**Kick-off: hot-swap power supply for the disk array**

Our disk-array customer needs a plug-in 3000 W, 12 V server power supply. Two units share the load, so a technician can swap either one while the array runs. We will make 20,000 a year. It is a mid-priced product: save on tooling and labour, not on the current path.

**Power**
- Input 200-240 V through a locking 16 A cord (IEC 60320 C19 plug) on the aisle side. A tug must not pull it out.
- Output 12 V, 250 A, plus 12 V standby at 2.5 A or more.

**Bay (fixed)**
- Opening 111 mm wide and 71 mm high, with 0.5 mm play intended on each side of the case.
- A 4 mm strike pin stands 3.7 mm up from the floor, its centre 14.5 mm from the right-hand wall as seen from the aisle. From it to the tips of our power blades is 288 mm.
- The bay connector takes two upright blades, 18 x 4 mm, one above the other at 26 mm centres; a 1.6 mm board edge with nine contacts a side at 2.54 mm pitch; and an earth blade in a 14 x 7.5 mm sprung pocket.
- Mating or parting takes up to 120 N over the last 8 mm. Earth must lead power by at least 3 mm.

**Handling**
- No tools. At most 50 N by hand, and 20 N on the release. It must lock home.
- At most 3 kg. When shut, nothing but the cord stands more than 25 mm in front of the strike pin.

**Safety and surroundings**
- Air-conditioned machine room. Air runs from aisle to rear and warms by 20 K at most.
- A 15 mm test pin through any front vent touches nothing live.
- The case must touch the bay above and below, to contain radio noise.

We are a power-electronics maker with a board line and hand assembly. Final assembly uses ordinary hand drivers, and no tool may need more than two side slides.

---

## What the bay and the hand dictate

The opening, less its play, fixes the case at 110 x 70 mm. The strike pin and blade tips are 288 mm apart. A 260 mm case fits between them, with its front 15 mm behind the pin and the blades 14 mm proud of the rear panel.

The load cases are:

- **Plugging:** 120 N against a 50 N hand, so a gain of at least 2.4 is needed.
- **Current:** 250 A in each pole.
- **Heat:** I allow 200 W of loss. At a 15 K rise that takes 200 / (1.2 x 1005 x 15) = 0.011 m³/s, or 11 l/s.

## Fitting it into 110 x 70

| Choice | Taken | Alternative | Why the alternative loses |
|---|---|---|---|
| Drawing home | Cam lever | Fixed handle | The hand would need 120 N |
| Output path | Copper bars, 18 x 4 | Main board copper | Six 70 µm layers make 0.42 mm; 72 mm² would need 171 mm of width |
| Fan | At the rear | At the front | Fan 60, inlet 36 and grip 21 add up to 117 mm |
| Case | Base and cover | Closed tube | The main board's six screws go in from above |

At the rear, the 60 mm fan and the 25 mm connector housing stand side by side. The fan is the largest common size that fits the 68 mm between floor and cover.

## A lever round the mains plug

The lever's two arms pass above and below the inlet and meet in a grip at the far side. It turns on pins in two ears, 13 mm from the strike's line. The grip's middle is 70.5 mm from the pivot, so the gain is 70.5 / 13 = 5.4 at home. At 8 mm out the fork stands at about 34 degrees, the strike moves 16 mm per radian, and the gain is 4.4. Pushing then takes 120 / 4.4 = 27 N, plus 1 to 2 N for the lever spring. Pulling from the near end of the ledge, 52 mm from the pivot, takes 120 x 16 / 52 = 37 N. Both sums hold for a hand that stays square to the lever as it swings. Friction comes on top.

The fork is on the lower claw only, so I let the lower arm take all of the 50 N at the grip: 50 x 49.5 / (2.5 x 21² / 6) = 13 MPa. The fork's rear tine takes 50 x 70.5 / 13 = 271 N, which makes 271 x 4 / (9.1 x 5.3² / 6) = 25 MPa at its root. Moist PA6-GF30 breaks near 100 MPa, but the root's sharp corners still need a radius. A torsion spring holds the released lever open against a horn on the base's ear, so the fork is ready for the strike.

A catch in the grip drops a barb behind the lower edge of the front panel's window and overlaps it by 1.8 mm. Its pivot is level with the barb, so a pull on the grip does not lift it. The catch spring has a rate of 70,000 x 0.6⁴ / (8 x 5.4³ x 6) = 1.2 N/mm and gives 7.5 N with the button pressed. At the button's upper edge, 7 mm below the pivot, that is 7.5 x 13 / 7 = 14 N.

## 250 A, with the plugging force kept off the solder

Each bar has 72 mm². At its notch 60.8 mm² remain, so 250 / 60.8 = 4.1 A/mm². Even if all the current passed the screw hole, 52 mm² would carry 4.8 A/mm².

The bars are screwed to bushes soldered into the rectifier boards. Without another stop, those joints would take the plugging force. A moulded lock therefore sits in a notch of each bar and passes the force to the rear panel through the housing's two screws. It has 0.1 mm of play each way, which the boards must follow before it bears. Whether their solder stands this and the panel's flex must be worked out; if not, the lock needs a tighter fit or the panel a rib. Holes of 5 mm round M4 screws let the housing place the blades before the bars are clamped.

## Air, noise and live parts

The front has 111 hexagonal vents, 5 mm across flats, with 24 cm² open. That gives 0.011 / 0.0024 = 4.6 m/s. Air runs along the fins of the two heat sinks and of the bars. A sponge dam closes the gap over one transformer, where air would do little work.

Nine sprung fingers above and nine below stand 1.07 mm out of the case. The zinc guide blade reaches 5 mm past the power blades, so earth makes first. The inlet's live tabs emerge 19 mm behind the front sheet. Film liners cover most of the steel next to the input and main boards.

## Pieces at 20,000 a year

| Pieces | Material | Process | What it asks |
|---|---|---|---|
| Base, cover, two panels | Galvanised steel DX51D, 1 mm | Progressive die | One thickness, 1 mm bend radius, corner reliefs, extruded M3 collars |
| Finger strips | Stainless 301, 0.05 mm | Blank, form, nickel plate | Open gaps, rounded bends |
| Lever | PA6-GF30 V0 | Injection mould, two slides; drill for the catch pin | Draft, walls near 2.5 mm |
| Catch | PC-ABS V0 | Two-plate mould | Parting through its middle |
| Housing, bar lock | PBT-GF30 V0 | Two-plate moulds | Draft from one face |
| Guide blade | Zinc | Die cast, tap, nickel plate | Draft, cored middle |
| Bus bars | Copper, 4 mm | Blank, grind lead-in, silver plate | Holes wider than the thickness |
| Bar fins | Copper, 0.3 mm | Fold, solder on | Even pitch |
| Heat sinks | Aluminium 6063-T6 | Extrude, saw, drill, tap | Constant section, open gaps |
| Springs | Stainless 301 and 304 | Wind | Room for coils and legs |
| Liners | PC V0 film | Steel-rule die | Flat outline, wide webs |
| Pads, air dam | Silicone | Steel-rule die | Flat outline |
| Five board types | FR4 | Etch, drill, populate, solder | Clear rings round screws |

Bought parts include the fan and its guard, latching C20 inlet, lamps, chokes, transformers, transistors, headers, pins, standoffs and screws.

## Building it from the open side

1. Press the standoffs and a pivot pin into the base. Hook in its finger strip and lay the liners.
2. Screw in the input board from outside, then the front panel, on which a 7 mm socket driver has already tightened the earth nut.
3. Build the converter on the main board: heat sinks, transformers with their rectifier boards, loose bars, bar lock and control board. Slide it in from the rear and screw it down. Snap in the inlet.
4. Fit the rear panel with its fan, then the housing. Only now tighten the bar screws, with a key through holes in the far wall.
5. Set the lever on its lower pin. Fit the cover, which carries the upper pin, second finger strip, dam and guide blade.

The fan's four screws form their thread in its flange, because nuts behind it would need a spanner. They are 4.2 mm tapping screws in 3.6 mm holes, so they bite 0.3 mm a side over the flange's 4 mm. Panel and guard have 4.5 mm holes for them, which makes the guard's eyes 7.7 mm wide. The upper eyes reach 64.35 mm above the case's underside, so the cover's rear fold ends at 65 mm. At 64.5 mm it would leave them 0.15 mm, no more than the screws' play.

## Check against the brief

The input current is still too high at 200 V, and the model that follows has no remedy for it yet. The model also has the fan the wrong way round, with its outlet towards the aisle. It must be turned end for end and shown spinning the other way, so that the air leaves at the rear. The model's release waits for both, and for the other open points named here.

| Target | Verdict |
|---|---|
| 200-240 V on a 16 A cord | Missed by 1% at 200 V with both outputs full, even at a power factor of 1: (3000 + 30 + 200) / 200 = 16.2 A; power factor and loss are still to be measured. Question to the buyer: may the array's load be kept at least 30 W lower at 200 V? If not, the loss must fall to 16 x 200 - 3030 = 170 W or less |
| 12 V, 250 A; standby 2.5 A; load sharing | To be tested, also while one unit is swapped under load; the bulk capacitors still need a place in the model |
| Bay opening, strike, connector | Met: 110 x 70 case, 288 mm from strike to blade tips; floor stepped 4 mm over the 3.7 mm pin; 18 x 4 blades at 26 mm; 1.6 mm tongue, 27 mm wide for 8 x 2.54 = 20.3 mm; 13.5 x 7.3 earth blade in 14 x 7.5 |
| 25 mm in front of strike | Met: 18 mm |
| Hand force 50 N | 37 N before friction; to be tested |
| Release 20 N, locks home, no tools | Met: 14 N, 1.8 mm overlap |
| Earth leads by 3 mm | Met: 5 mm at the tips, 4 mm past the chamfer |
| 3 kg | To be weighed: 2.63 kg, but capacitors and small board parts aren't drawn |
| Air from aisle to rear, rise 20 K | Direction missed until the fan is turned round; 15 K intended, to be tested |
| 15 mm test pin | Met at the inlet; the boards must keep mains copper out of that zone |
| Contact above and below | To be tested: with all the play on one side, 0.07 mm of reach remains, which sheet-metal tolerances can use up; the fingers' arches must stand further out |
| Cord tug | Latch and tie anchor fitted; to be tested. The tie isn't in the model yet and must open by hand |
| Two slides, hand drivers | Met: no mould has more than two slides; the screws take cross or hexagon drivers, and the earth nut a 7 mm socket driver. The hold of the fan's screws in its flange is to be tested |
| Mid-priced | Not costed; parts, tools and labour must be priced before release |

These weak spots stay open, and the buyer has yet to be asked about the first four:

- The inlet and the catch's window leave only 31% of the front open.
- No flap stops warm air from running back through a unit whose fan has failed. Unless the bay has one, it must be added at the rear.
- Nothing seals against dust or water, so the unit relies on a clean room.
- The technician has to unplug the cord before swinging the lever.
- The rear panel is cut through between the housing's screws. The housing's 25 x 50 mm face spreads the load there, but the panel's flex under 120 N is still to be tested; if it is too great, the panel needs a rib beside the cut.

design.py (build123d, millimetres) builds the pieces and their assembly, and ends with product, the parts list, where each made piece names the folder of its shop programs. Its other words: bodies: what moves as one, the first standing still; joins: how the copies of a body hold; joints: a tree, each at 0 in the pose drawn; after: joints that move first; holds_by: the pair that keeps a setting, or hand, or load; stops: copies that meet at the end of a range; springs: their two ends; cables: drawn only; order: each copy with the way it comes from, and how far; show: about six seconds of the product at work; part_of: the larger machine; yearly: how many are made in a year; spec: the ratings, loads, sizes and flows of such a product; tools: tool points with their payload. Part 1 of 2:

FILE: design.py
"""Hot-swap server power supply, 3000 W, 12 V. x runs from the lever to the connector."""
import math

from build123d import *


# Case, of 1 mm sheet; a seat is a screw's place on the outer face, with its z pointing out
L, W, H, T, BEND_R = 260, 110, 70, 1, 1
OUTER_R, MID, RELIEF, RELIEF_DEEP = BEND_R + T, H / 2, 1.2, 4
NEAR, FAR, UNDER, FRONT, REAR = (90, 0, 0), (-90, 0, 0), (180, 0, 0), (0, -90, 0), (0, 90, 0)
CSK_D, CSK_HOLE, COLLAR_H, M3, M3_CLEAR, TIGHT = 6, 4.6, 1.1, 3, 3.4, 0.1
TOP_SEATS = [Location((x, 103.5, H)) for x in (29, 133, 228)]
SIDE_SEATS = [Location((x, 0, z), NEAR) for x, z in ((15, 62.5), (38, 11), (135, 32), (212, 11), (212, 62.5))]
FRONT_SEATS = [Location((7.5, y, MID + z), way) for y, way in ((T, NEAR), (W, FAR)) for z in (-15, 15)]
REAR_SIDE_SEATS = [Location((251.5, T, MID + z), NEAR) for z in (-20.5, 20.5)]
REAR_FLOOR_SEATS = [Location((251.5, y, 0), UNDER) for y in (78, 98)]
REAR_FAR_SEAT = Location((251.5, W, 46.5), FAR)
COVER_HOLES, COVER_HOLE, SIGHT_HOLE = [(10, 32), (10, 84)], 2.5, 3
TAB_X, TAB_W, TAB_PLAY = (16, 211), 7, 0.3  # the base's tabs stand in windows of the cover's bend
WALL_FOOT, WALL_TOP = 0.5, 67.5  # where the two near walls end
FLANGE_Y, FLANGE_X, FLANGE_NOTCH = 99, 14, (250, 103)  # the base's top flange
EAR = [(0, 45, 0), (-23, 45, 15), (-23, 19.5, 9), (0, 19.5, 5)]  # x, y, corner radius
STEP_Y, STEP_Z, STEP_CLEAR = 17.5, 4, (20, 6)  # the floor's stepped edge passes the bay's strike pin and keys the unit
HORN_X, HORN_Y = -33, 29  # the lower ear's horn stops the open lever, and its root is cut back for the fork
BASE_EAR = [*EAR[:2], (EAR[1][0], HORN_Y, 0.5), (HORN_X, HORN_Y, 0.5), (HORN_X, 20.5, 3), (-7, 20.5, 3), (-3.3, 25.5, 1), (0, 25.5, 0.5)]
PIVOT, PIVOT_D, PIVOT_L = (-11.5, 27), 5, 6
PIP, PIP_D, PIP_H = (-15, 35), 3, 0.3  # keeps the lever from rubbing on the ear
RECESS, RECESS_W, RECESS_L, RECESS_R, RECESS_H = (59, 56.5), 14.5, 47.5, 1, 1

# Finger strip, in its recess
FINGERS, FINGER_PITCH, FINGER_W, STRIP_T = 9, 5, 4.4, 0.05
ARCH_HALF, ARCH_APEX, ARCH_R, HOOK_R, HOOK_TIP, SPINE_X = 4.1, 3.75, 4, 0.3, 2.5, 2.95
FINGER_Y = [(k - (FINGERS - 1) / 2) * FINGER_PITCH for k in range(FINGERS)]
STAND = ARCH_APEX - (ARCH_R + STRIP_T) * (math.sqrt(2) - 1) - RECESS_H  # the arches stand so far out of the case
SLOT_X, SLOT_W, SLOT_L = 4.7, 2.8, 4.7
SLOTS = [(RECESS[0] + x, RECESS[1] + y) for x in (-SLOT_X, SLOT_X) for y in FINGER_Y[::2]]

# Lever; heights are those of the upper arm
DRAFT, ARM_TOP, LEVER_WALL = 0.6, 68.5, 2.5
ARM_UNDER, ARM_FRONT, ARM_REAR, ARM_ROOT = ARM_TOP - LEVER_WALL, -33, -4, 31
GRIP_Y, GRIP_END, GRIP_FRONT, LIP_FRONT, LIP_Y, LIP_UNDER = 87, 108, -25, -32, 94, 56
NOTCH = [(GRIP_FRONT, 48), (ARM_FRONT, 45)]
CLAW_TOP, CLAW_UNDER, CLAW_Y, CLAW_REAR, HUB_D, SWING = 63.5, 60.5, 17, -6, 10, 52
NOSE = [(PIVOT[0], 13), (-9.5, 14.5), (CLAW_REAR, 20.5)]
CLAW = [(ARM_FRONT, CLAW_Y), (-18, CLAW_Y), *NOSE, (CLAW_REAR, ARM_ROOT)]
CLAW_POCKET, CLAW_HOLES, CLAW_HOLE = ((-23, 23.5), 13, 11, 0.7), [(x, 20.5) for x in (-27.5, -23, -18.5)], 2.5
FORK_X, FORK_ROOT, FORK_TIP, FORK_BACK, FORK_CORES = (-17.5, -12.8), 18, 12.2, 22.3, [(-21, 19.5), (-10, 18.8)]
FORK = [(-24.5, FORK_BACK), (-24.5, 19.5), (-21, FORK_TIP), (FORK_X[0], FORK_TIP), (FORK_X[0], FORK_ROOT), (FORK_X[1], FORK_ROOT),
        (FORK_X[1], FORK_TIP), (-12, FORK_TIP), *NOSE[1:], (CLAW_REAR, FORK_BACK)]
LUG, GROUND = (5, 6), 0.4  # the lug meets the horn; it and the fork's tines end this far above the bay's floor
LEDGE_Y, LEDGE_Z = 79, (8.5, 31.5)  # a finger hooks behind the grip's ledge
TIE = (-16, ARM_ROOT - 0.5, CLAW_REAR, ARM_ROOT + 2)  # joins the claws, so that they can't be squeezed off their pins

# Lever spring, round the upper hub: throws the unlatched lever open and holds it on the horn, with 120 to 60 N mm
OPENER_R, OPENER_WIRE, OPENER_PITCH, OPENER_ROOM, OPENER_FREE = 6, 1, 1.05, 7.3, -100  # closing the lever winds it up
OPENER_LEAN, OPENER_LEG, OPENER_PAD = 25, 9, (-21, 37.5, 61.5)  # one leg leans on the panel, the other lies in a groove of the arm
OPENER_WOUND, LEAN = 3.5 * 360 - OPENER_LEAN, math.radians(OPENER_LEAN)
OPENER_RISE = OPENER_PITCH * OPENER_WOUND / 360
OPENER_FOOT = (-PIVOT[0] - (OPENER_R + OPENER_WIRE / 2) * math.cos(LEAN)) / math.sin(LEAN)
OPENER_TIPS = [Pos(0, 0, OPENER_WIRE / 2) * Rot(0, 0, -OPENER_LEAN) * Location((OPENER_R, OPENER_FOOT), NEAR),
               Location((-OPENER_R, OPENER_LEG, OPENER_WIRE / 2 + OPENER_RISE), NEAR)]

# Catch: a bell crank in the grip
CATCH_X, CATCH_Y, CATCH_Z = -17, (GRIP_Y + GRIP_END) / 2, 39  # level with the barb, so that a pull can't lift it
CATCH_W, CATCH_WALL, CATCH_HUB, CATCH_HUB_W, CATCH_PIN, CATCH_TURN = 10, 2.2, 7.5, 15.2, 3, 10
BUTTON_X, BUTTON_W, BUTTON_LOW, BUTTON_HIGH, BUTTON_WEB = -31.5, 14.4, 20, 32, 1.4
BARB_X, BARB_H, HOOK_END, HOOK_UNDER = T + 0.5, 2, 5.8, 40
SPRING_X, SPRING_Z, PEG_D, PEG_L = GRIP_FRONT + LEVER_WALL, 52, 4.2, 2.5
SPRING_L, SPRING_FREE, SPRING_D, SPRING_WIRE, SPRING_COILS = 12, 16, 6, 0.6, 6
KEEPER = ((CATCH_Y, HOOK_UNDER + 3.8), CATCH_W + 4.6, 8)  # middle, width and height of the window that the barb hooks into

# Front panel
PANEL_FLANGE, PANEL_RIB, PANEL_Y, PANEL_INSET = 12, 6, (5, 106), STEP_CLEAR[1]
INLET, INLET_CUT, INLET_FLANGE, INLET_DEEP, INLET_TAB = (54, 47), (32.4, 24.4), (36, 28, 3), 20, 9
INLET_PINS = [(-6.5, -4), (6.5, -4), (0, 4)]  # IEC 60320 C20: live, neutral, earth
VENT_D, VENT_PITCH, VENT_Y = 5, 6, 9  # a honeycomb
VENT_ROW = VENT_PITCH * math.sin(math.pi / 3)
LAMPS, LAMP_HOLE, LAMP_L = [(78, MID + row * VENT_ROW) for row in (2, 4)], 4.5, 8
STUD, STUD_D, LUG_L, LUG_T = (97, 58), 4, 11.8, 0.8
ANCHOR, ANCHOR_L, ANCHOR_W, ANCHOR_H = (INLET[0], MID - 2 * VENT_ROW), 14, 3, 2.5  # a lanced bridge for the cord's tie
SOLID = [(34, 74, 31, H), (86, W, 32, H), (0, 23, 0, 12), (45, 63, 22, 27)]  # at inlet, keeper and stud, step and anchor
VENTS = [(y, z) for row in range(11) for k in range(16) for y, z in [(VENT_Y + (k + row % 2 / 2) * VENT_PITCH, MID + (row - 5) * VENT_ROW)]
         if (y, z) not in LAMPS and not any(y0 < y < y1 and z0 < z < z1 for y0, y1, z0, z1 in SOLID)]

# Fan, 60 mm
PANEL_X = L - T  # the rear panel's outer face
FAN_Y, FAN_Z, FAN_S, FAN_T, FAN_PITCH = 38, 35.5, 60, 38, 50
FAN_BORE, FAN_HUB, FAN_FLANGE, FAN_HOLE, FAN_CLEAR = 57, 31, 4, 3.6, 4.5  # the screws form their thread in the flange
FAN_HOLES = [(FAN_Y + y, FAN_Z + z) for y in (-FAN_PITCH / 2, FAN_PITCH / 2) for z in (-FAN_PITCH / 2, FAN_PITCH / 2)]
GUARD_WIRE, GUARD_RISE, GUARD_RINGS = 1.6, 4.5, (5.5, 12.5, 19.5, 26.5)  # the spokes bend down between the last ring and the screw heads

# Connector housing and guide blade
PLUG_Y, PLUG_W, PLUG_H, PLUG_L = 89, 25, 50, 16
PLUG_WALL, PLUG_COLLAR, PLUG_SCREW, PLUG_RIB = 2, (8, 48, 3), 7.5, (8, 0.4)  # the rib catches a knocked guide blade
PLUG_SCREWS = [(PLUG_Y + y, MID) for y in (-PLUG_SCREW, PLUG_SCREW)]
GUIDE_Z, GUIDE_W, GUIDE_H, GUIDE_L, GUIDE_FOOT, GUIDE_FOOT_W = 64.3, 13.5, 7.6, 19, 4.5, 24
GUIDE_SCREW, GUIDE_THREAD, GUIDE_HOLE = 9, 2.5, 2.9
GUIDE_SCREWS = [PLUG_Y - GUIDE_SCREW, PLUG_Y + GUIDE_SCREW]
GUIDE_FOLD, GUIDE_FOLD_Z = (PLUG_Y - GUIDE_FOOT_W / 2, PLUG_Y + GUIDE_FOOT_W / 2), 60.5  # the cover's two rear folds
FOLD, FOLD_Z = (2.5 + RELIEF, GUIDE_FOLD[0] - RELIEF), 65  # ends above the eyes of the fan's guard

# Rear panel and bus bars
REAR_FOOT, REAR_SIDE, REAR_FAR, REAR_ROOT, REAR_TOP, REAR_STEP = (72, 107.5), (8, 62), (38, 55), 4, H - OUTER_R, 60
REAR_SLOT = (PLUG_Y - PLUG_COLLAR[0] / 2 - 0.3, PLUG_Y + PLUG_COLLAR[0] / 2 + 0.3, MID - PLUG_COLLAR[1] / 2 - 0.3)
PASS_Y, PASS_Z = 104.5, (9, 63)  # the control board passes the panel above and below its far flange
REAR_LOW = [(REAR_FOOT[1], PASS_Z[0]), (PASS_Y, PASS_Z[0]), (PASS_Y, REAR_FAR[0])]
REAR_EDGE = [(PASS_Y, REAR_FAR[1]), (PASS_Y, PASS_Z[1]), (REAR_FOOT[1], PASS_Z[1]), (REAR_FOOT[1], WALL_TOP), (GUIDE_FOLD[1] + 0.5, WALL_TOP),
             (GUIDE_FOLD[1] + 0.5, REAR_STEP), (REAR_SLOT[1], REAR_STEP), REAR_SLOT[1:], REAR_SLOT[::2], (REAR_SLOT[0], REAR_STEP),
             (GUIDE_FOLD[0] - 0.5, REAR_STEP), (GUIDE_FOLD[0] - 0.5, REAR_TOP), (T + REAR_ROOT, REAR_TOP)]
REAR_CORNER = [(T + REAR_ROOT, STEP_CLEAR[1]), STEP_CLEAR, (STEP_CLEAR[0], T), (REAR_FOOT[0] - RELIEF, T), (REAR_FOOT[0] - RELIEF, REAR_ROOT)]
BAR_X, BAR_END, BAR_OFF, BAR_W, BAR_T = 134, 273, 13, 18, 4  # 72 mm2 for 250 A
BAR_LEAD, BAR_BEVEL, BAR_PLAY = 1, 30, 0.25
BAR_HOLE, KEY_HOLE = 5, 5  # the bars float on their screws until the housing has placed them; a key then reaches these through the far wall
LOCK_S, LOCK_T, LOCK_BOSS, LOCK_GAP, LOCK_PLAY = 12.2, 6, 6.4, PLUG_COLLAR[2] - T + 0.2, 0.1  # a block in a notch of each bar takes the plugging force
BAR_NOTCH = (PANEL_X - T - LOCK_GAP - LOCK_T - LOCK_PLAY, PANEL_X - T - LOCK_GAP + LOCK_PLAY, 2.8)  # from, to, deep
FOLDS, FOLD_T, FOLD_PITCH, FOLD_H, FOLD_X = 10, 0.3, 1.9, 12, (150, 190)  # folded fins on each bar cool the rectifiers

# Input board, upright on the near wall; pairs are live, then neutral
STANDOFF_D, BOARD_HOLE, M4_CLEAR, WIRE_HOLE, PIN_D, PIN_HOLE, LEAD_L = 4.2, 3.2, 4.3, 3, 1.6, 1.8, 3.5
INPUT_Y, INPUT_Z, INPUT_T, INPUT_X, INPUT_W = 12, 39, 1.6, (14, 104), 54  # nothing live lies within a test pin's 15 mm of the vents
INPUT_POSTS = [(x, y) for x in (30, 92) for y in (-22, 22)]
INPUT_IN, INPUT_OUT = [(66, -22), (66, 22)], [(98, -7), (98, 7)]
FILTER_X, FILTER_D, FILTER_H, FILTER_PINS = (46, 82), 26, 16, [(x, y) for y in (-7, 7) for x in (-7, 7)]

# Main board and what stands on it
MAIN_Z, MAIN_T, MAINS_IN, TAB_PINS, TAB_HOLE, TAB_H = 8, 2, [(35, 39), (35, 61)], [(-2.54, 0), (2.54, 0)], 1.4, 10  # 6.3 mm tabs
DECK = MAIN_Z + MAIN_T
MAIN = [(4, 35), (106, 35), (106, 7), (218, 7), (218, 107.5), (4, 107.5)]
MAIN_POSTS = [(9, 40), (9, 65), (128, 45), (131, 96), (213, 41), (213, 96)]
SINKS, SINK_L, SINK_W, SINK_T = [(77, 91), (180, 28)], 72, 20, 5
FINS, FIN_T, FIN_PITCH = 10, 1.4, 5
FOOT_Y, FOOT_W, FOOT_SCREWS, FOOT_HOLE = -6, 6, (-32, 32), 9
SINK_SCREWS = [(x + along, y + FOOT_Y) for x, y in SINKS for along in FOOT_SCREWS]
FET_Y, FET_HOLE_Z, FET_T, FET_PINS = 2.65, 20, 5, (-5.45, 0, 5.45)  # TO-247
FET_X = [(k - 1.5) * 17.5 for k in range(4)]
FETS = [(x + along, y + FET_Y) for x, y in SINKS for along in FET_X]
CHOKE, CHOKE_D, CHOKE_W, CHOKE_PINS = (62, 49), 40, 22, [(-8, -7), (8, 7)]
TRANSFORMERS, CORE, COIL_D = [(143, 64), (197, 64)], (40, 24, 38), 28  # the cores count as output side: all mains parts stay 6 mm off them
TRANSFORMER_PINS, STRAP_X, STRAP = [(-6, -20), (6, -20), (-10, 8), (10, 8)], (-16, 0, 16), (8, 2)
DAM, DAM_X, DAM_T = (29, 50.5, 72, H - T), 182, 10  # shuts the way over the transformers, so that the air takes the fins and the far lane

# Standby board, upright in line with the boost stage's sink; its header lacks the pins at the barrier and beside the bus
CARD_Y, CARD_T, CARD = 85.6, 1.6, [(5, 0), (39, 0), (39, 54), (21, 54), (21, 40), (5, 40)]
CARD_PINS, CARD_ROWS, CARD_HOLE = [7 + 2 * k for k in range(16) if k not in (6, 7, 8, 13)], (3, 5), 0.8
CARD_HOLES = [(x, row) for x in CARD_PINS for row in CARD_ROWS]

# Rectifier boards, on the bus bars
WASHER_T, RECTIFIER_T, RECTIFIER = 1, 2, [(-26, -23), (26, -23), (26, 33), (-26, 33)]
BUSH_D, BUSH_COLLAR, BUSH_HOLE = 6, (9, 2), 6.1
RECTIFIER_Y = PLUG_Y - BAR_T / 2 - BUSH_COLLAR[1]
BAR_SCREWS = [(x, MID + z) for x, _ in TRANSFORMERS for z in (-BAR_OFF, BAR_OFF)]

# Control board, upright along the far wall
CONTROL_Y, CONTROL_T, SHOULDER, TONGUE, CONTROL_NOTCH = 107, 1.6, (265.5, 46, 52), 27, 246
CONTROL = [(14, 0), (BAR_END, 0), (BAR_END, TONGUE), (CONTROL_NOTCH, TONGUE), (CONTROL_NOTCH, SHOULDER[1]), SHOULDER[:2], SHOULDER[::2],
           (205, SHOULDER[2]), (205, 24), (14, 24)]
CONTROL_POST, LAMP_PLUGS, FAN_PLUG = (222, 40), [(20, 18.5), (30, 18.5)], (237, 42)
CONTROL_KEYS = [(x, z - DECK) for x, z in BAR_SCREWS if z < MID]
HEADER_REACH, HEADER_RISE, HEADER_HOLE, PITCH = 3.4, 5, 1, 2.54
HEADER_PINS = [(k - 2) * PITCH for k in range(5)]
CONTROL_HEADERS = [(x, CONTROL_Y - CONTROL_T - HEADER_REACH) for x in (24, 128, *[x for x, _ in TRANSFORMERS])]
HEADERS = CONTROL_HEADERS + [(x, RECTIFIER_Y - RECTIFIER_T - HEADER_REACH) for x, _ in TRANSFORMERS]
BASE_SEATS = (FRONT_SEATS + REAR_SIDE_SEATS + REAR_FLOOR_SEATS + [REAR_FAR_SEAT, Location((CONTROL_POST[0], W, DECK + CONTROL_POST[1]), FAR)]
              + [Location((x, T, INPUT_Z - v), NEAR) for x, v in INPUT_POSTS])

# Insulating films
PAD_T, PAD, PAD_HOLES = 0.25, (-SINK_L / 2, 4, SINK_L / 2, 30), ([(x, FET_HOLE_Z) for x in FET_X], BOARD_HOLE)
LINER_T, LINER_WINDOW = 0.25, (RECESS_W + 4, RECESS_L + 4)
WALL_LINER, WALL_LINER_HOLES = (19, -28.5, 106, 33.5), [(INPUT_POSTS, 7), ([(SIDE_SEATS[1].position.X, INPUT_Z - SIDE_SEATS[1].position.Z)], 5)]
FLOOR_LINER, FLOOR_LINER_HOLES = (14, STEP_CLEAR[0], 220, 106), (MAIN_POSTS[2:], 5)
STEP_LINER = (102, 3.5, 220, 19)

UP = (Align.CENTER, Align.CENTER, Align.MIN)
DOWN = (Align.CENTER, Align.CENTER, Align.MAX)


def span(x0, y0, x1, y1, mode=Mode.ADD):
    """A rectangle from corner to corner."""
    with Locations(((x0 + x1) / 2, (y0 + y1) / 2)):
        Rectangle(abs(x1 - x0), abs(y1 - y0), mode=mode)


def circles(places, d, mode=Mode.SUBTRACT):
    with Locations(*places):
        Circle(d / 2, mode=mode)


def bent(*outside):
    """The section of a strip whose outer face follows these points, turning left at each bend."""
    points = [Vector(p) for p in outside]
    ways = [(b - a).normalized().rotate(Axis.Z, 90) * T for a, b in zip(points, points[1:])]
    inside = [p + a + b for p, a, b in zip(points, [Vector()] + ways, ways + [Vector()])]
    with BuildSketch() as section:
        with BuildLine():
            FilletPolyline(*points, radius=OUTER_R)
            FilletPolyline(*inside, radius=BEND_R)
            Line(points[0], inside[0])
            Line(points[-1], inside[-1])
        make_face()
    return section.sketch


def countersinks(seats):
    with Locations(*seats):
        CounterSinkHole(CSK_HOLE / 2, CSK_D / 2, T, 90)


def collars(seats):
    """Extruded M3 holes in the second sheet under these seats."""
    with Locations(*[seat * Pos(0, 0, -T) for seat in seats]):
        Cylinder((M3 + T) / 2, T + COLLAR_H, align=DOWN)
        Cylinder(M3 / 2, T + COLLAR_H, align=DOWN, mode=Mode.SUBTRACT)


def broad_face(y0, y1, ear):
    """The flat of cover or floor with its ear, pip and finger recess; z = 0 is the outside."""
    with BuildPart() as face:
        with BuildSketch() as plan:
            Polygon((0, y0), (L, y0), (L, y1), (0, y1), *[p[:2] for p in ear], align=None)
            for x, y, r in ear[1:]:
                fillet(plan.vertices().sort_by_distance((x, y, 0))[0], r)
            circles([PIVOT], PIVOT_D)
        extrude(amount=T)
        for z, mode in ((T, Mode.ADD), (0, Mode.SUBTRACT)):
            with BuildSketch(Plane.XY.offset(z + RECESS_H)), Locations(RECESS):
                RectangleRounded(RECESS_W, RECESS_L, RECESS_R)
            with BuildSketch(Plane.XY.offset(z)), Locations(RECESS):
                RectangleRounded(RECESS_W + 2 * RECESS_H, RECESS_L + 2 * RECESS_H, RECESS_R + RECESS_H)
            loft(mode=mode)
            with Locations((*PIP, z)):
                Cylinder(PIP_D / 2, PIP_H, align=UP, mode=mode)
        with Locations(*SLOTS):
            Box(SLOT_W, SLOT_L, T + RECESS_H, align=UP, mode=Mode.SUBTRACT)
    return face.part

def make_cover():
    with BuildPart() as cover:
        add(broad_face(OUTER_R, W, EAR).mirror(Plane.XY.offset(MID)))
        for (y0, y1), x, z in ((FOLD, L, FOLD_Z), (GUIDE_FOLD, PANEL_X, GUIDE_FOLD_Z)):
            root = x - OUTER_R - T
            with BuildSketch(Plane.XY.offset(H)):
                span(root, y0 - RELIEF, L, y1 + RELIEF)
            extrude(amount=-T, mode=Mode.SUBTRACT)
            with BuildSketch(Plane.XZ.offset(-y1)):
                add(bent((x, z), (x, H), (root, H)))
            extrude(amount=y1 - y0)
        with BuildSketch(Plane.YZ):
            add(bent((FOLD[0] - RELIEF, H), (0, H), (0, WALL_FOOT)))
        extrude(amount=L)
        with BuildSketch(Plane.XY.offset(H)):
            for x in TAB_X:
                span(x - TAB_W / 2 - TAB_PLAY, 0, x + TAB_W / 2 + TAB_PLAY, OUTER_R + TAB_PLAY)
            circles(COVER_HOLES, COVER_HOLE, Mode.ADD)
        extrude(amount=-OUTER_R, mode=Mode.SUBTRACT)
        countersinks(TOP_SEATS + SIDE_SEATS)
        with Locations(*REAR_SIDE_SEATS):
            Hole(SIGHT_HOLE / 2, T)
        with Locations(*[Location((PANEL_X, y, GUIDE_Z), REAR) for y in GUIDE_SCREWS]):
            Hole(GUIDE_HOLE / 2, T)
    return cover.part

def make_base():
    with BuildPart() as base:
        add(broad_face(STEP_Y + OUTER_R, W - OUTER_R, BASE_EAR))
        with BuildSketch(Plane.YZ):
            add(bent((T, WALL_TOP), (T, STEP_Z), (STEP_Y / 2, STEP_Z)))
            add(bent((STEP_Y + T, (STEP_Z + T) / 2), (STEP_Y + T, STEP_Z + T), (STEP_Y / 2, STEP_Z + T)))
            add(bent((STEP_Y, (STEP_Z + T) / 2), (STEP_Y, 0), (STEP_Y + 2 * OUTER_R, 0)))
            add(bent((W - 2 * OUTER_R, 0), (W, 0), (W, H - T), (FLANGE_Y, H - T)))
        extrude(amount=L)
        with BuildSketch(Plane.XY.offset(H)):  # room for the front panel and the guide blade
            span(0, FLANGE_Y, FLANGE_X, W)
        extrude(amount=-RELIEF_DEEP, mode=Mode.SUBTRACT)
        with BuildSketch(Plane.XY.offset(H - RELIEF_DEEP)):
            span(0, W - T, FLANGE_X - RELIEF, W)
        extrude(amount=RELIEF_DEEP - T)
        with BuildSketch(Plane.XY.offset(H)):
            span(FLANGE_NOTCH[0], FLANGE_Y, L, FLANGE_NOTCH[1])
        extrude(amount=-2 * T, mode=Mode.SUBTRACT)
        with Locations(*[(x, 1.5 * T, WALL_TOP) for x in TAB_X]):
            Box(TAB_W, T, H - WALL_TOP, align=UP)
        collars(TOP_SEATS + SIDE_SEATS)
        countersinks(BASE_SEATS)
        with Locations(*MAIN_POSTS):
            Hole(STANDOFF_D / 2, T)  # for the clinched standoffs
        with Locations(*[Location((x, W, z), FAR) for x, z in BAR_SCREWS]):
            Hole(KEY_HOLE / 2, T)
    return base.part


def make_front_panel():
    with BuildPart() as panel:
        with BuildSketch(Plane.XY.offset(PANEL_INSET)):
            add(bent((PANEL_FLANGE, W - T), (0, W - T), (0, 2 * T), (PANEL_FLANGE, 2 * T)))
        extrude(amount=H - 2 * PANEL_INSET)
        with BuildSketch(Plane.XZ.offset(-PANEL_Y[1])):
            add(bent((PANEL_RIB, H - T), (0, H - T), (0, T), (PANEL_RIB, T)))
        extrude(amount=PANEL_Y[1] - PANEL_Y[0])
        with BuildSketch(Plane.YZ):
            with Locations(INLET):
                RectangleRounded(*INLET_CUT, 1)
            with Locations(KEEPER[0]):
                RectangleRounded(*KEEPER[1:], 0.5)
            with Locations(*VENTS):
                RegularPolygon(VENT_D / 2, 6, major_radius=False, rotation=30)
            circles(LAMPS, LAMP_HOLE, Mode.ADD)
            circles([STUD], STUD_D, Mode.ADD)
            span(0, 0, *STEP_CLEAR)
        extrude(amount=PANEL_RIB, mode=Mode.SUBTRACT)
        for x, mode in ((0, Mode.ADD), (T, Mode.SUBTRACT)):
            with BuildSketch(Plane.XY.offset(ANCHOR[1])), Locations((x - ANCHOR_H / 2, ANCHOR[0])):
                Trapezoid(ANCHOR_L, ANCHOR_H, 45, rotation=90)
            extrude(amount=ANCHOR_W / 2, both=True, mode=mode)
        collars(FRONT_SEATS)
    return panel.part


def make_rear_panel():
    with BuildPart() as panel:
        with BuildSketch(Plane.YZ.offset(PANEL_X)):
            Polygon(*REAR_CORNER, (REAR_FOOT[1], REAR_ROOT), *REAR_LOW, *REAR_EDGE, align=None)
            circles([(FAN_Y, FAN_Z)], FAN_BORE)  # seat of a 60 mm fan
            circles(FAN_HOLES, FAN_CLEAR)
            circles(PLUG_SCREWS, M3_CLEAR)
        extrude(amount=-T)
        with BuildSketch(Plane.XY.offset(REAR_SIDE[0])):
            add(bent((PANEL_X - PANEL_FLANGE, 2 * T), (PANEL_X, 2 * T), (PANEL_X, T + REAR_ROOT)))
        extrude(amount=REAR_SIDE[1] - REAR_SIDE[0])
        with BuildSketch(Plane.XZ.offset(-REAR_FOOT[1])):
            add(bent((PANEL_X - PANEL_FLANGE, T), (PANEL_X, T), (PANEL_X, REAR_ROOT)))
        extrude(amount=REAR_FOOT[1] - REAR_FOOT[0])
        with BuildSketch(Plane.XY.offset(REAR_FAR[0])):
            add(bent((PANEL_X, PASS_Y), (PANEL_X, W - T), (PANEL_X - PANEL_FLANGE, W - T)))
        extrude(amount=REAR_FAR[1] - REAR_FAR[0])
        collars(REAR_SIDE_SEATS + REAR_FLOOR_SEATS + [REAR_FAR_SEAT])
    return panel.part


def make_finger_strip():
    """Nine arches on a spine; every second one hooks under the sheet. z = 0 is the recess's floor."""
    with BuildPart() as strip:
        with BuildSketch(Plane.XZ) as section:
            knee, foot = ARCH_APEX - ARCH_HALF, -T - STRIP_T
            Polygon((0, ARCH_APEX), (-ARCH_HALF, knee), (-ARCH_HALF, foot), (ARCH_HALF, foot), (ARCH_HALF, knee), align=None)
            fillet(section.vertices().sort_by(Axis.Y)[:4], HOOK_R + STRIP_T)
            fillet(section.vertices().sort_by(Axis.Y)[-1], ARCH_R + STRIP_T)
            add(Face(section.face().outer_wire().offset_2d(-STRIP_T)), mode=Mode.SUBTRACT)
            span(-HOOK_TIP, foot, HOOK_TIP, 0, Mode.SUBTRACT)
        extrude(amount=FINGER_Y[-1] + FINGER_W / 2, both=True)
        with BuildSketch(*[Plane.XZ.offset(y) for y in FINGER_Y[1::2]]):  # the others end on the floor
            tip = ARCH_APEX - STRIP_T * math.sqrt(2)
            Polygon((0, 0), (0, -tip), (2 * tip, -tip), (2 * tip, tip), (tip, 0), align=None)
            mirror(about=Plane.YZ)
        extrude(amount=FINGER_PITCH - FINGER_W / 2, both=True, mode=Mode.SUBTRACT)
        with BuildSketch():
            for y in FINGER_Y[:-1]:
                span(-SPINE_X, y + FINGER_W / 2, ARCH_HALF, y + FINGER_PITCH - FINGER_W / 2)
        extrude(amount=ARCH_APEX, mode=Mode.SUBTRACT)
    return strip.part


def lever_room():
    """The space between the arms and round their tie, which narrows toward the case."""
    half = [(0, CLAW_UNDER), (ARM_ROOT + LEVER_WALL, CLAW_UNDER), (ARM_ROOT + LEVER_WALL, ARM_UNDER), (GRIP_Y + 0.4, ARM_UNDER)]
    with BuildPart() as room:
        with BuildSketch(Plane.YZ.offset(ARM_FRONT)):
            Polygon(*[(y, H - z) for y, z in half], *half[::-1], align=None)
        extrude(amount=-ARM_FRONT, taper=DRAFT)
        with BuildSketch():
            lean = (TIE[2] - TIE[0]) * math.tan(math.radians(DRAFT))
            Polygon((TIE[0], TIE[1] + lean), (TIE[2], TIE[1]), (0, TIE[1]), (0, TIE[3]), TIE[2:], (TIE[0], TIE[3] - lean), align=None)
        extrude(amount=H, mode=Mode.SUBTRACT)
        with BuildSketch(Plane.YZ):  # the upper claw's root is thicker behind the spring
            span(ARM_ROOT, OPENER_PAD[2], OPENER_PAD[1], H)
        extrude(amount=OPENER_PAD[0], taper=DRAFT, mode=Mode.SUBTRACT)
    return room.part


def finger_room():
    """The space behind the ledge, and the window that lets the air out of the grip's hollow."""
    with BuildPart() as room:
        with BuildSketch(Plane.YZ):
            span(LEDGE_Y - 0.5, LEDGE_Z[0] - 0.5, GRIP_Y + 2 * LEVER_WALL, LEDGE_Z[1] + 0.5)
        extrude(amount=SPRING_X, taper=DRAFT)
    return room.part


def make_lever(drilled=True):
    far_edge = [(0, GRIP_END), (LIP_FRONT, GRIP_END - 0.4), (LIP_FRONT, LIP_Y + 0.5), (GRIP_FRONT, LIP_Y)]
    with BuildPart() as lever:
        with BuildSketch(Plane.XY.offset(ARM_TOP)) as arm:
            Polygon((ARM_FRONT, ARM_ROOT), (ARM_REAR, ARM_ROOT), (ARM_REAR, GRIP_Y), (0, GRIP_Y), *far_edge, *NOTCH, align=None)
            fillet([arm.vertices().sort_by_distance((x, y, 0))[0] for x, y in NOTCH], 1.5)
        extrude(amount=-LEVER_WALL - 1)
        with BuildSketch(Plane.XY.offset(ARM_UNDER)):  # grip
            Polygon((GRIP_FRONT, GRIP_Y), (0, GRIP_Y), *far_edge, align=None)
        extrude(amount=MID - ARM_UNDER)
        with BuildSketch(Plane.XY.offset(ARM_TOP)):  # claw
            Polygon(*CLAW, (ARM_REAR, ARM_ROOT), (ARM_REAR, OPENER_PAD[1]), (ARM_FRONT, OPENER_PAD[1]), align=None)
        extrude(amount=CLAW_UNDER - ARM_TOP - 1)
        with BuildSketch(Plane.XY.offset(CLAW_TOP)):  # it steps down round the hub
            span(ARM_FRONT + LEVER_WALL, 0, 0, ARM_ROOT)
            circles([PIVOT], HUB_D)
        extrude(amount=ARM_TOP - CLAW_TOP, taper=-1, mode=Mode.SUBTRACT)
        add(lever_room(), mode=Mode.SUBTRACT)
        with BuildSketch(Plane.XY.offset(CLAW_TOP)), Locations(CLAW_POCKET[0]):
            RectangleRounded(*CLAW_POCKET[1:3], 0.5)
        extrude(amount=-CLAW_POCKET[3], mode=Mode.SUBTRACT)
        with Locations(*CLAW_HOLES):
            Hole(CLAW_HOLE / 2, H)
        with Locations(PIVOT):
            Hole(PIVOT_D / 2 + 0.1, H)
        mirror(about=Plane.XY.offset(MID))
        with BuildSketch(Plane.XY.offset(H - ARM_TOP)):
            Polygon(*FORK, align=None)
        extrude(amount=ARM_TOP - CLAW_UNDER + 1)
        with BuildSketch(Plane.XY.offset(GROUND)):  # the tines reach down beside the ear
            Polygon(*FORK, align=None)
            span(ARM_FRONT, FORK_ROOT, 0, ARM_ROOT, Mode.SUBTRACT)
        extrude(amount=H - ARM_TOP - GROUND)
        with Locations(*FORK_CORES):
            Hole(CLAW_HOLE / 2, H - CLAW_TOP + 0.5)
        with BuildSketch(Plane.XY.offset(H - CLAW_UNDER - 1)):
            span(*TIE)
        extrude(amount=2 * (CLAW_UNDER + 1 - MID))
        add(lever_room(), mode=Mode.SUBTRACT)
        with Locations(Location(PIVOT, -SWING) * Pos(HORN_X - PIVOT[0], HORN_Y - PIVOT[1], GROUND)):
            Box(*LUG, H - ARM_TOP - GROUND, align=Align.MIN)
        with BuildSketch(Plane.XY.offset(CLAW_TOP)), Locations(PIVOT):  # seat of the spring
            Circle(OPENER_ROOM)
            Circle(HUB_D / 2, mode=Mode.SUBTRACT)
        extrude(amount=ARM_TOP - CLAW_TOP, taper=-1, mode=Mode.SUBTRACT)
        with Locations((PIVOT[0] - OPENER_R - OPENER_WIRE / 2, PIVOT[1], CLAW_TOP + OPENER_RISE - 0.2)):
            Box(OPENER_WIRE + 0.4, OPENER_LEG + 0.3, H, align=Align.MIN, mode=Mode.SUBTRACT)
        with BuildSketch(Plane.YZ.offset(GRIP_FRONT)):
            span(LEDGE_Y, LEDGE_Z[0], GRIP_Y + LEVER_WALL, LEDGE_Z[1])
        extrude(amount=LEVER_WALL)
        add(finger_room(), mode=Mode.SUBTRACT)
        with BuildSketch(Plane.YZ.offset(GRIP_FRONT)):  # thumb room between the lips
            span(GRIP_Y, H - LIP_UNDER, W, LIP_UNDER)
        extrude(amount=LIP_FRONT - GRIP_FRONT, taper=-2, mode=Mode.SUBTRACT)
        with BuildSketch(Plane.YZ), Locations((CATCH_Y, MID)):  # hollow for the catch
            RectangleRounded(GRIP_END - GRIP_Y - 2 * LEVER_WALL, 2 * (ARM_UNDER - MID), 1)
        extrude(amount=SPRING_X, taper=DRAFT, mode=Mode.SUBTRACT)
        with BuildSketch(Plane.YZ.offset(SPRING_X)), Locations(*[(LIP_Y + 6.7, MID + z) for z in (-27, 27)]):
            RectangleRounded(8.6, 7, 1)
        extrude(amount=LIP_FRONT - GRIP_FRONT, taper=1, mode=Mode.SUBTRACT)
        turn = math.radians(CATCH_TURN)  # the window's sill stops the pressed button
        sill = CATCH_Z - (CATCH_Z - BUTTON_LOW + (CATCH_X - GRIP_FRONT) * math.sin(turn)) / math.cos(turn)
        with BuildSketch(Plane.YZ.offset(GRIP_FRONT)):
            span(CATCH_Y - BUTTON_W / 2 - 0.4, sill, CATCH_Y + BUTTON_W / 2 + 0.4, BUTTON_HIGH + 0.4)
        extrude(amount=LEVER_WALL, mode=Mode.SUBTRACT)
        with Locations(Location((SPRING_X, CATCH_Y, SPRING_Z), REAR)):
            Cone(PEG_D / 2, PEG_D / 2 - 0.3, PEG_L, align=UP)
        if drilled:
            with Locations(Location((CATCH_X, CATCH_Y, CATCH_Z), NEAR)):
                Hole(CATCH_PIN / 2, GRIP_END - GRIP_Y)
    return lever.part


def make_lever_spring():
    with BuildPart() as spring:
        add(make_tube(2 * OPENER_R + OPENER_WIRE, 2 * OPENER_R - OPENER_WIRE, OPENER_RISE + OPENER_WIRE))
        for tip, length in zip(OPENER_TIPS, (OPENER_FOOT, OPENER_LEG)):
            with Locations(tip):
                Cylinder(OPENER_WIRE / 2 - 0.01, length, align=UP)
    return spring.part


def make_catch():
    wall, seat, top = CATCH_WALL, SPRING_X + SPRING_L, HOOK_UNDER + CATCH_WALL + 0.4
    with BuildPart() as catch:
        with BuildSketch(Plane.XZ):
            Polygon((BUTTON_X, BUTTON_LOW), (SPRING_X + 2, BUTTON_LOW), (SPRING_X + 2, BUTTON_LOW + wall), (BUTTON_X + wall, BUTTON_LOW + wall),
                    (BUTTON_X + wall, BUTTON_HIGH - wall), (SPRING_X + wall, BUTTON_HIGH - wall), (CATCH_X, CATCH_Z - 2), (CATCH_X - 3, CATCH_Z - 1),
                    (SPRING_X, BUTTON_HIGH + 2.5), (SPRING_X, BUTTON_HIGH), (BUTTON_X, BUTTON_HIGH), align=None)  # button and leg
        extrude(amount=BUTTON_W / 2, both=True, taper=DRAFT)
        with BuildSketch(Plane.XZ):
            span(BUTTON_X + 1, BUTTON_LOW + 1, SPRING_X + 1.5, BUTTON_HIGH - 1)
        extrude(amount=BUTTON_WEB / 2, both=True)
        with BuildSketch(Plane.XZ):
            Polygon((CATCH_X, HOOK_UNDER), (BARB_X, HOOK_UNDER), (BARB_X, HOOK_UNDER - BARB_H), (BARB_X + 0.6, HOOK_UNDER - BARB_H),
                    (HOOK_END, HOOK_UNDER + 1), (HOOK_END, top), (CATCH_X, top), align=None)  # hook with its ramp
            span(seat, HOOK_UNDER, seat + wall, SPRING_Z + SPRING_D / 2 + 0.5)
        extrude(amount=CATCH_W / 2, both=True, taper=DRAFT)
        with BuildSketch(Plane.XZ):
            circles([(CATCH_X, CATCH_Z)], CATCH_HUB, Mode.ADD)
        extrude(amount=CATCH_HUB_W / 2, both=True, taper=DRAFT)
        with Locations(Location((seat + 0.1, 0, SPRING_Z), FRONT)):
            Cone(PEG_D / 2, PEG_D / 2 - 0.3, PEG_L, align=UP)
        with BuildSketch(Plane.XZ):
            circles([(CATCH_X, CATCH_Z)], CATCH_PIN + 0.2, Mode.ADD)
        extrude(amount=CATCH_HUB_W / 2, both=True, taper=-DRAFT, mode=Mode.SUBTRACT)
    return catch.part

def make_housing():
    """Shroud of the output blades, the maker's own face; z runs out from the rear panel."""
    with BuildPart() as housing:
        with BuildSketch():
            RectangleRounded(PLUG_W, PLUG_H, 1)
            span(-PLUG_RIB[0] / 2, 0, PLUG_RIB[0] / 2, PLUG_H / 2 + PLUG_RIB[1])
        extrude(amount=PLUG_L, taper=DRAFT)
        with BuildSketch(Plane.XY.offset(PLUG_WALL)):  # a screw sits on each side of the web between the blades
            RectangleRounded(PLUG_W - 2 * PLUG_WALL, PLUG_H - 2 * PLUG_WALL, 1)
            SlotOverall(PLUG_COLLAR[0], PLUG_WALL, mode=Mode.SUBTRACT)
        extrude(amount=PLUG_L - PLUG_WALL, taper=-DRAFT, mode=Mode.SUBTRACT)
        with BuildSketch():
            RectangleRounded(*PLUG_COLLAR[:2], 0.8)
        extrude(amount=-PLUG_COLLAR[2], taper=1)
        with BuildSketch(Plane.XY.offset(PLUG_WALL)), Locations((0, -BAR_OFF), (0, BAR_OFF)):
            Rectangle(BAR_T + 2 * BAR_PLAY, BAR_W + 2 * BAR_PLAY)
        extrude(amount=-PLUG_WALL - PLUG_COLLAR[2], taper=-2, mode=Mode.SUBTRACT)
        Cone(2.2, 2.1, PLUG_COLLAR[2], align=DOWN, mode=Mode.SUBTRACT)
        with Locations((-PLUG_SCREW, 0), (PLUG_SCREW, 0)):
            Hole(BOARD_HOLE / 2, PLUG_WALL)
    return housing.part


def make_bar_lock():
    """z runs from the rear panel into the case; the housing's tapping screws draw the two bosses onto the panel."""
    screws = [(-PLUG_SCREW, 0), (PLUG_SCREW, 0)]
    with BuildPart() as lock:
        with BuildSketch(Plane.XY.offset(LOCK_GAP)):
            RectangleRounded(LOCK_S, LOCK_S, 1)
        extrude(amount=LOCK_T, taper=DRAFT)
        with BuildSketch(Plane.XY.offset(LOCK_GAP)):
            SlotOverall(2 * PLUG_SCREW + LOCK_BOSS, LOCK_BOSS)
        extrude(amount=LOCK_T, taper=DRAFT)
        with BuildSketch(Plane.XY.offset(LOCK_GAP)):
            circles(screws, LOCK_BOSS, Mode.ADD)
        extrude(amount=-LOCK_GAP, taper=1)
        with BuildSketch(Plane.XY.offset(LOCK_GAP + PLUG_WALL)):
            RectangleRounded(LOCK_S - 4.8, LOCK_S - 4.8, 1)
        extrude(amount=LOCK_T, taper=-1, mode=Mode.SUBTRACT)
        with Locations(*screws):
            Hole(1.15, LOCK_GAP + LOCK_T)
    return lock.part

def make_guide(tapped=True):
    """Enters the bay's pocket before the blades do, and earths the case."""
    with BuildPart() as guide:
        with BuildSketch():
            RectangleRounded(GUIDE_FOOT_W, GUIDE_H, 0.8)
        extrude(amount=GUIDE_FOOT, taper=1.5)
        with BuildSketch(Plane.XY.offset(GUIDE_FOOT)):
            RectangleRounded(GUIDE_W, GUIDE_H - 0.3, 1.6)
        extrude(amount=GUIDE_L - GUIDE_FOOT, taper=1)
        chamfer(guide.edges().group_by(Axis.Z)[-1], 1)
        with BuildSketch():  # cored
            SlotOverall(GUIDE_W - 4, GUIDE_H - 4)
        extrude(amount=GUIDE_L - 3, taper=1.6, mode=Mode.SUBTRACT)
        if tapped:
            with Locations((-GUIDE_SCREW, 0), (GUIDE_SCREW, 0)):
                Hole(GUIDE_THREAD / 2, GUIDE_FOOT)
    return guide.part


def make_bus_bar():
    with BuildPart() as bar:
        with BuildSketch() as plan:
            span(BAR_X, -BAR_W / 2, BAR_END, BAR_W / 2)
            fillet(plan.vertices(), BAR_T / 2)
            circles([(x, 0) for x, _ in TRANSFORMERS], BAR_HOLE)
            span(BAR_NOTCH[0], -BAR_W / 2, BAR_NOTCH[1], BAR_NOTCH[2] - BAR_W / 2, Mode.SUBTRACT)
            fillet(plan.vertices().filter_by_position(Axis.X, *BAR_NOTCH[:2]), 0.6)
        extrude(amount=BAR_T)
        with BuildSketch(Plane.XZ):  # lead-in of the blade
            for z, way in ((0, 1), (BAR_T, -1)):
                Polygon(*[(BAR_END - BAR_LEAD / math.tan(math.radians(BAR_BEVEL)), z), (BAR_END, z), (BAR_END, z + way * BAR_LEAD)][::way], align=None)
        extrude(amount=BAR_W, both=True, mode=Mode.SUBTRACT)
    return bar.part


def make_bar_fins():
    with BuildPart() as fins:
        with BuildSketch(Plane.XZ):
            for k in range(FOLDS):
                span(k * FOLD_PITCH - FOLD_T / 2, 0, k * FOLD_PITCH + FOLD_T / 2, FOLD_H)
            for k in range(FOLDS - 1):
                z = k % 2 * (FOLD_H - FOLD_T)
                span(k * FOLD_PITCH, z, (k + 1) * FOLD_PITCH, z + FOLD_T)
        extrude(amount=FOLD_X[0] - FOLD_X[1])
    return fins.part


def sink_section():
    """Spine, foot and fins; x = 0 is the face that the transistors lie on."""
    with BuildSketch() as section:
        span(-SINK_T, 4, 0, (FINS + 0.5) * FIN_PITCH + FIN_T / 2)
        span(FOOT_Y - FOOT_W / 2, 0, FOOT_Y + FOOT_W / 2, 2.5 * FIN_PITCH + FIN_T / 2)
        with Locations(*[(-SINK_W / 2 - 1, (k + 1.5) * FIN_PITCH) for k in range(FINS)]):
            SlotOverall(SINK_W - 2, FIN_T)
    return section.sketch


def make_heat_sink():
    with BuildPart() as sink:
        with BuildSketch(Plane.YZ):
            add(sink_section())
        extrude(amount=SINK_L / 2, both=True)
        with Locations(*[Location((x, 0, FET_HOLE_Z), FAR) for x in FET_X]):
            Hole(M3 / 2, SINK_T)
        with Locations(*[(x, FOOT_Y) for x in FOOT_SCREWS]):
            Hole(M3 / 2, FOOT_HOLE)
    return sink.part


def flat(outline, thickness, holes):
    """A board or film: its corners or its span, and lists of round holes."""
    with BuildPart() as plate:
        with BuildSketch() as plan:
            if isinstance(outline, list):
                Polygon(*outline, align=None)
                fillet(plan.vertices(), 1)
            else:
                span(*outline)
            for places, d in holes:
                circles(places, d)
        extrude(amount=thickness)
    return plate.part


def make_thermal_pad():
    return flat(PAD, PAD_T, [PAD_HOLES])


def make_wall_liner():
    return flat(WALL_LINER, LINER_T, WALL_LINER_HOLES)


def make_air_dam():
    return flat(DAM, DAM_T, [])


def make_step_liner():
    return flat(STEP_LINER, LINER_T, [])


def make_floor_liner():
    with BuildPart() as liner:
        add(flat(FLOOR_LINER, LINER_T, [FLOOR_LINER_HOLES]))
        with Locations(RECESS):
            Box(*LINER_WINDOW, 1, mode=Mode.SUBTRACT)
    return liner.part


def round_about(places, pins):
    return [(x + u, y + v) for x, y in places for u, v in pins]


def make_main_board():
    return flat(MAIN, MAIN_T, [(MAIN_POSTS + SINK_SCREWS, BOARD_HOLE), (round_about(FETS, [(x, 0) for x in FET_PINS]), 1.5),
                               (round_about([CHOKE], CHOKE_PINS) + round_about(TRANSFORMERS, TRANSFORMER_PINS), PIN_HOLE),
                               (round_about(HEADERS, [(x, 0) for x in HEADER_PINS]), HEADER_HOLE), (round_about(MAINS_IN, TAB_PINS), TAB_HOLE),
                               (round_about([(0, CARD_Y)], CARD_HOLES), CARD_HOLE)])


def make_standby_board():
    return flat(CARD, CARD_T, [(CARD_HOLES, CARD_HOLE)])


def make_input_board():
    return flat((INPUT_X[0], -INPUT_W / 2, INPUT_X[1], INPUT_W / 2), INPUT_T,
                [(INPUT_POSTS, BOARD_HOLE), (round_about([(x, 0) for x in FILTER_X], FILTER_PINS), PIN_HOLE), (INPUT_IN + INPUT_OUT, WIRE_HOLE)])


def make_control_board():
    return flat(CONTROL, CONTROL_T, [([(x + u, HEADER_RISE) for x, _ in CONTROL_HEADERS for u in HEADER_PINS], HEADER_HOLE),
                                     ([CONTROL_POST], M4_CLEAR), (CONTROL_KEYS, KEY_HOLE)])


def make_rectifier_board():
    with BuildPart() as board:
        add(flat(RECTIFIER, RECTIFIER_T, [([(0, -BAR_OFF), (0, BAR_OFF)], BUSH_HOLE), ([(x, DECK + HEADER_RISE - MID) for x in HEADER_PINS], HEADER_HOLE)]))
        with BuildSketch(), Locations(*[(x, 0) for x in STRAP_X]):
            SlotOverall(STRAP[0] + 0.2, STRAP[1] + 0.2)
        extrude(amount=RECTIFIER_T, mode=Mode.SUBTRACT)
    return board.part


# Bought parts
def make_tube(d, bore, length):
    with BuildPart() as tube:
        Cylinder(d / 2, length, align=UP)
        if bore:
            Hole(bore / 2, length)
    return tube.part


def make_screw(d, length, head, high, sunk=False):
    """Cross-recessed, with a pan head or an undercut countersunk one."""
    top, deep = (0, 1.5) if sunk else (high, 0.7 * high)
    with BuildPart() as screw:
        if sunk:
            Cone(head / 2 - high, head / 2, high, align=DOWN)
        else:
            Cylinder(head / 2, high, align=UP)
            fillet(screw.edges().sort_by(Axis.Z)[-1], high / 2)
        Cylinder(d / 2, length, align=DOWN)
        with BuildSketch(Plane.XZ, Plane.YZ):
            Polygon((-d / 6, top - deep), (d / 6, top - deep), (0.55 * d, top), (-0.55 * d, top), align=None)
        extrude(amount=d / 8, both=True, mode=Mode.SUBTRACT)
    return screw.part


def make_nut(d, flats, high):
    with BuildPart() as nut:
        with BuildSketch():
            RegularPolygon(flats / 2, 6, major_radius=False)
        extrude(amount=high)
        Hole(d / 2, high)
    return nut.part


def make_socket_screw(d, length, head, key):
    with BuildPart() as screw:
        Cylinder(head / 2, d, align=UP)
        Cylinder(d / 2, length, align=DOWN)
        with BuildSketch(Plane.XY.offset(d)):
            RegularPolygon(key / 2, 6, major_radius=False)
        extrude(amount=-0.55 * d, mode=Mode.SUBTRACT)
    return screw.part


def make_power_bush():
    with BuildPart() as bush:
        Cylinder(BUSH_D / 2, RECTIFIER_T, align=UP)
        Cylinder(BUSH_COLLAR[0] / 2, BUSH_COLLAR[1], align=DOWN)
        Hole(2, RECTIFIER_T)
    return bush.part


def make_pivot_pin():
    with BuildPart() as pin:
        Cylinder(PIVOT_D / 2, PIVOT_L, align=UP)
        Cylinder((PIVOT_D + TIGHT) / 2, T, align=UP)
    return pin.part


def make_board_nut():
    with BuildPart() as nut:
        Cylinder(3, W - T - CONTROL_Y, align=DOWN)
        Cylinder(STANDOFF_D / 2, CONTROL_T, align=UP)
        Hole(M3 / 2, 2 * CONTROL_T)
    return nut.part


def make_ring_lug():
    with BuildPart() as lug:
        with BuildSketch():
            Circle(4.25)
            span(0, -1.7, LUG_L, 1.7)
            Circle(2.15, mode=Mode.SUBTRACT)
        extrude(amount=LUG_T)
        with BuildSketch(Plane.YZ.offset(7)), Locations((0, 2.1)):
            Circle(2)
            Circle(1.2, mode=Mode.SUBTRACT)
        extrude(amount=LUG_L - 7)
    return lug.part


def make_inlet():
    """IEC 60320 C20, snapped in; z points out of the panel."""
    floor = INLET_FLANGE[2] - INLET_DEEP
    with BuildPart() as inlet:
        with BuildSketch():
            RectangleRounded(*INLET_FLANGE[:2], 2)
        extrude(amount=INLET_FLANGE[2])
        with BuildSketch():
            RectangleRounded(INLET_CUT[0] - 0.2, INLET_CUT[1] - 0.2, 1.5)
        extrude(amount=floor - 3)
        with BuildSketch(Plane.XY.offset(floor)):
            RectangleRounded(29, 21, 3.5)
        extrude(amount=INLET_DEEP, mode=Mode.SUBTRACT)
        with Locations((0, 10.5, 1)):  # the cord's V-Lock latch drops in here
            Box(4, 2, 2, mode=Mode.SUBTRACT)
        for (x, y), length in zip(INLET_PINS, (15, 15, 18)):
            with Locations((x, y, floor)):
                Box(6, 2, length, align=UP)
                Box(6.3, 0.8, 3 + INLET_TAB, align=DOWN)
        with BuildSketch(Plane.XZ):
            x = INLET_CUT[0] / 2
            Polygon((x - 0.5, -T), (x - 0.5, -T - 7), (x + 0.6, -T), align=None)
            mirror(about=Plane.YZ)
        extrude(amount=4, both=True)
    return inlet.part


def make_lamp():
    with BuildPart() as lamp:
        Cylinder(LAMP_HOLE / 2 - 0.05, LAMP_L, align=DOWN)
        with Locations((0, 0, -T)):  # barb
            Cone(LAMP_HOLE / 2 - 0.05, LAMP_HOLE / 2 + 0.3, 3, align=DOWN)
        Cylinder(2.8, 1, align=UP)
        with Locations((0, 0, 1)):
            Sphere(1.5)
        with Locations((-1.27, 0, -LAMP_L), (1.27, 0, -LAMP_L)):
            Box(0.5, 0.5, 3, align=DOWN)
    return lamp.part


def make_fan_frame():
    """z = 0 is the outlet, with the struts."""
    with BuildPart() as frame:
        with BuildSketch(Plane.XY, Plane.XY.offset(FAN_T - FAN_FLANGE)):
            RectangleRounded(FAN_S, FAN_S, 4)
            with GridLocations(FAN_PITCH, FAN_PITCH, 2, 2):
                Circle(FAN_HOLE / 2, mode=Mode.SUBTRACT)
        extrude(amount=FAN_FLANGE)
        Cylinder(FAN_S / 2 - 0.2, FAN_T, align=UP)
        Hole(FAN_BORE / 2, FAN_T)
        with BuildSketch():
            Circle(FAN_HUB / 2)
            with PolarLocations((FAN_BORE + FAN_HUB) / 4, 3):
                Rectangle((FAN_BORE - FAN_HUB) / 2 + 1, 3)
        extrude(amount=3)
    return frame.part


def make_fan_rotor():
    low, high, chord = 3.4, FAN_T - 1, 26
    with BuildPart() as blade:
        for r, lean in ((FAN_HUB / 2 - 3, 62), (FAN_BORE / 2, 45)):
            with BuildSketch(Plane((r, 0, (low + high) / 2), (0, math.cos(math.radians(lean)), math.sin(math.radians(lean))), (1, 0, 0))):
                Rectangle(chord, 1.2)
        loft()
        Cylinder(FAN_BORE / 2 - 0.8, high, align=UP, mode=Mode.INTERSECT)
    with BuildPart() as rotor:
        with Locations((0, 0, low)):
            Cylinder(FAN_HUB / 2, high - low, align=UP)
        fillet(rotor.edges().sort_by(Axis.Z)[-1], 2)
        with PolarLocations(0, 5):
            add(blade.part)
    return rotor.part


def make_fan_guard():
    eye, low = FAN_PITCH * math.sqrt(0.5), GUARD_RISE - GUARD_WIRE + 0.4
    with BuildPart() as spoke:
        with BuildLine(Plane.XZ) as path:
            FilletPolyline((GUARD_RINGS[0] - 1, low), (GUARD_RINGS[-1] + 2, low), (eye - 5, GUARD_WIRE / 2), (eye - 2.4, GUARD_WIRE / 2), radius=1.5)
        with BuildSketch(Plane.YZ.offset(GUARD_RINGS[0] - 1)), Locations((0, low)):
            Circle(GUARD_WIRE / 2 - 0.05)
        sweep(path=path.line)
        with Locations((eye, 0)):
            add(make_tube(FAN_CLEAR + 2 * GUARD_WIRE, FAN_CLEAR, GUARD_WIRE))
    with BuildPart() as guard:
        with Locations((0, 0, GUARD_RISE)):
            for r in GUARD_RINGS:
                Torus(r, GUARD_WIRE / 2)
        with PolarLocations(0, 4, 45):
            add(spoke.part)
    return guard.part


def make_transistor():
    """TO-247; the origin is its middle lead on the board."""
    with BuildPart() as fet:
        with BuildSketch(Plane.XZ.offset(FET_Y - PAD_T)):
            span(-8, 5, 8, 26)
            circles([(0, FET_HOLE_Z)], 3.6)
        extrude(amount=-FET_T)
        with Locations(*[(x, 0) for x in FET_PINS]):
            Box(2, 0.6, 5, align=UP)
            Box(1.2, 0.6, LEAD_L, align=DOWN)
    return fet.part
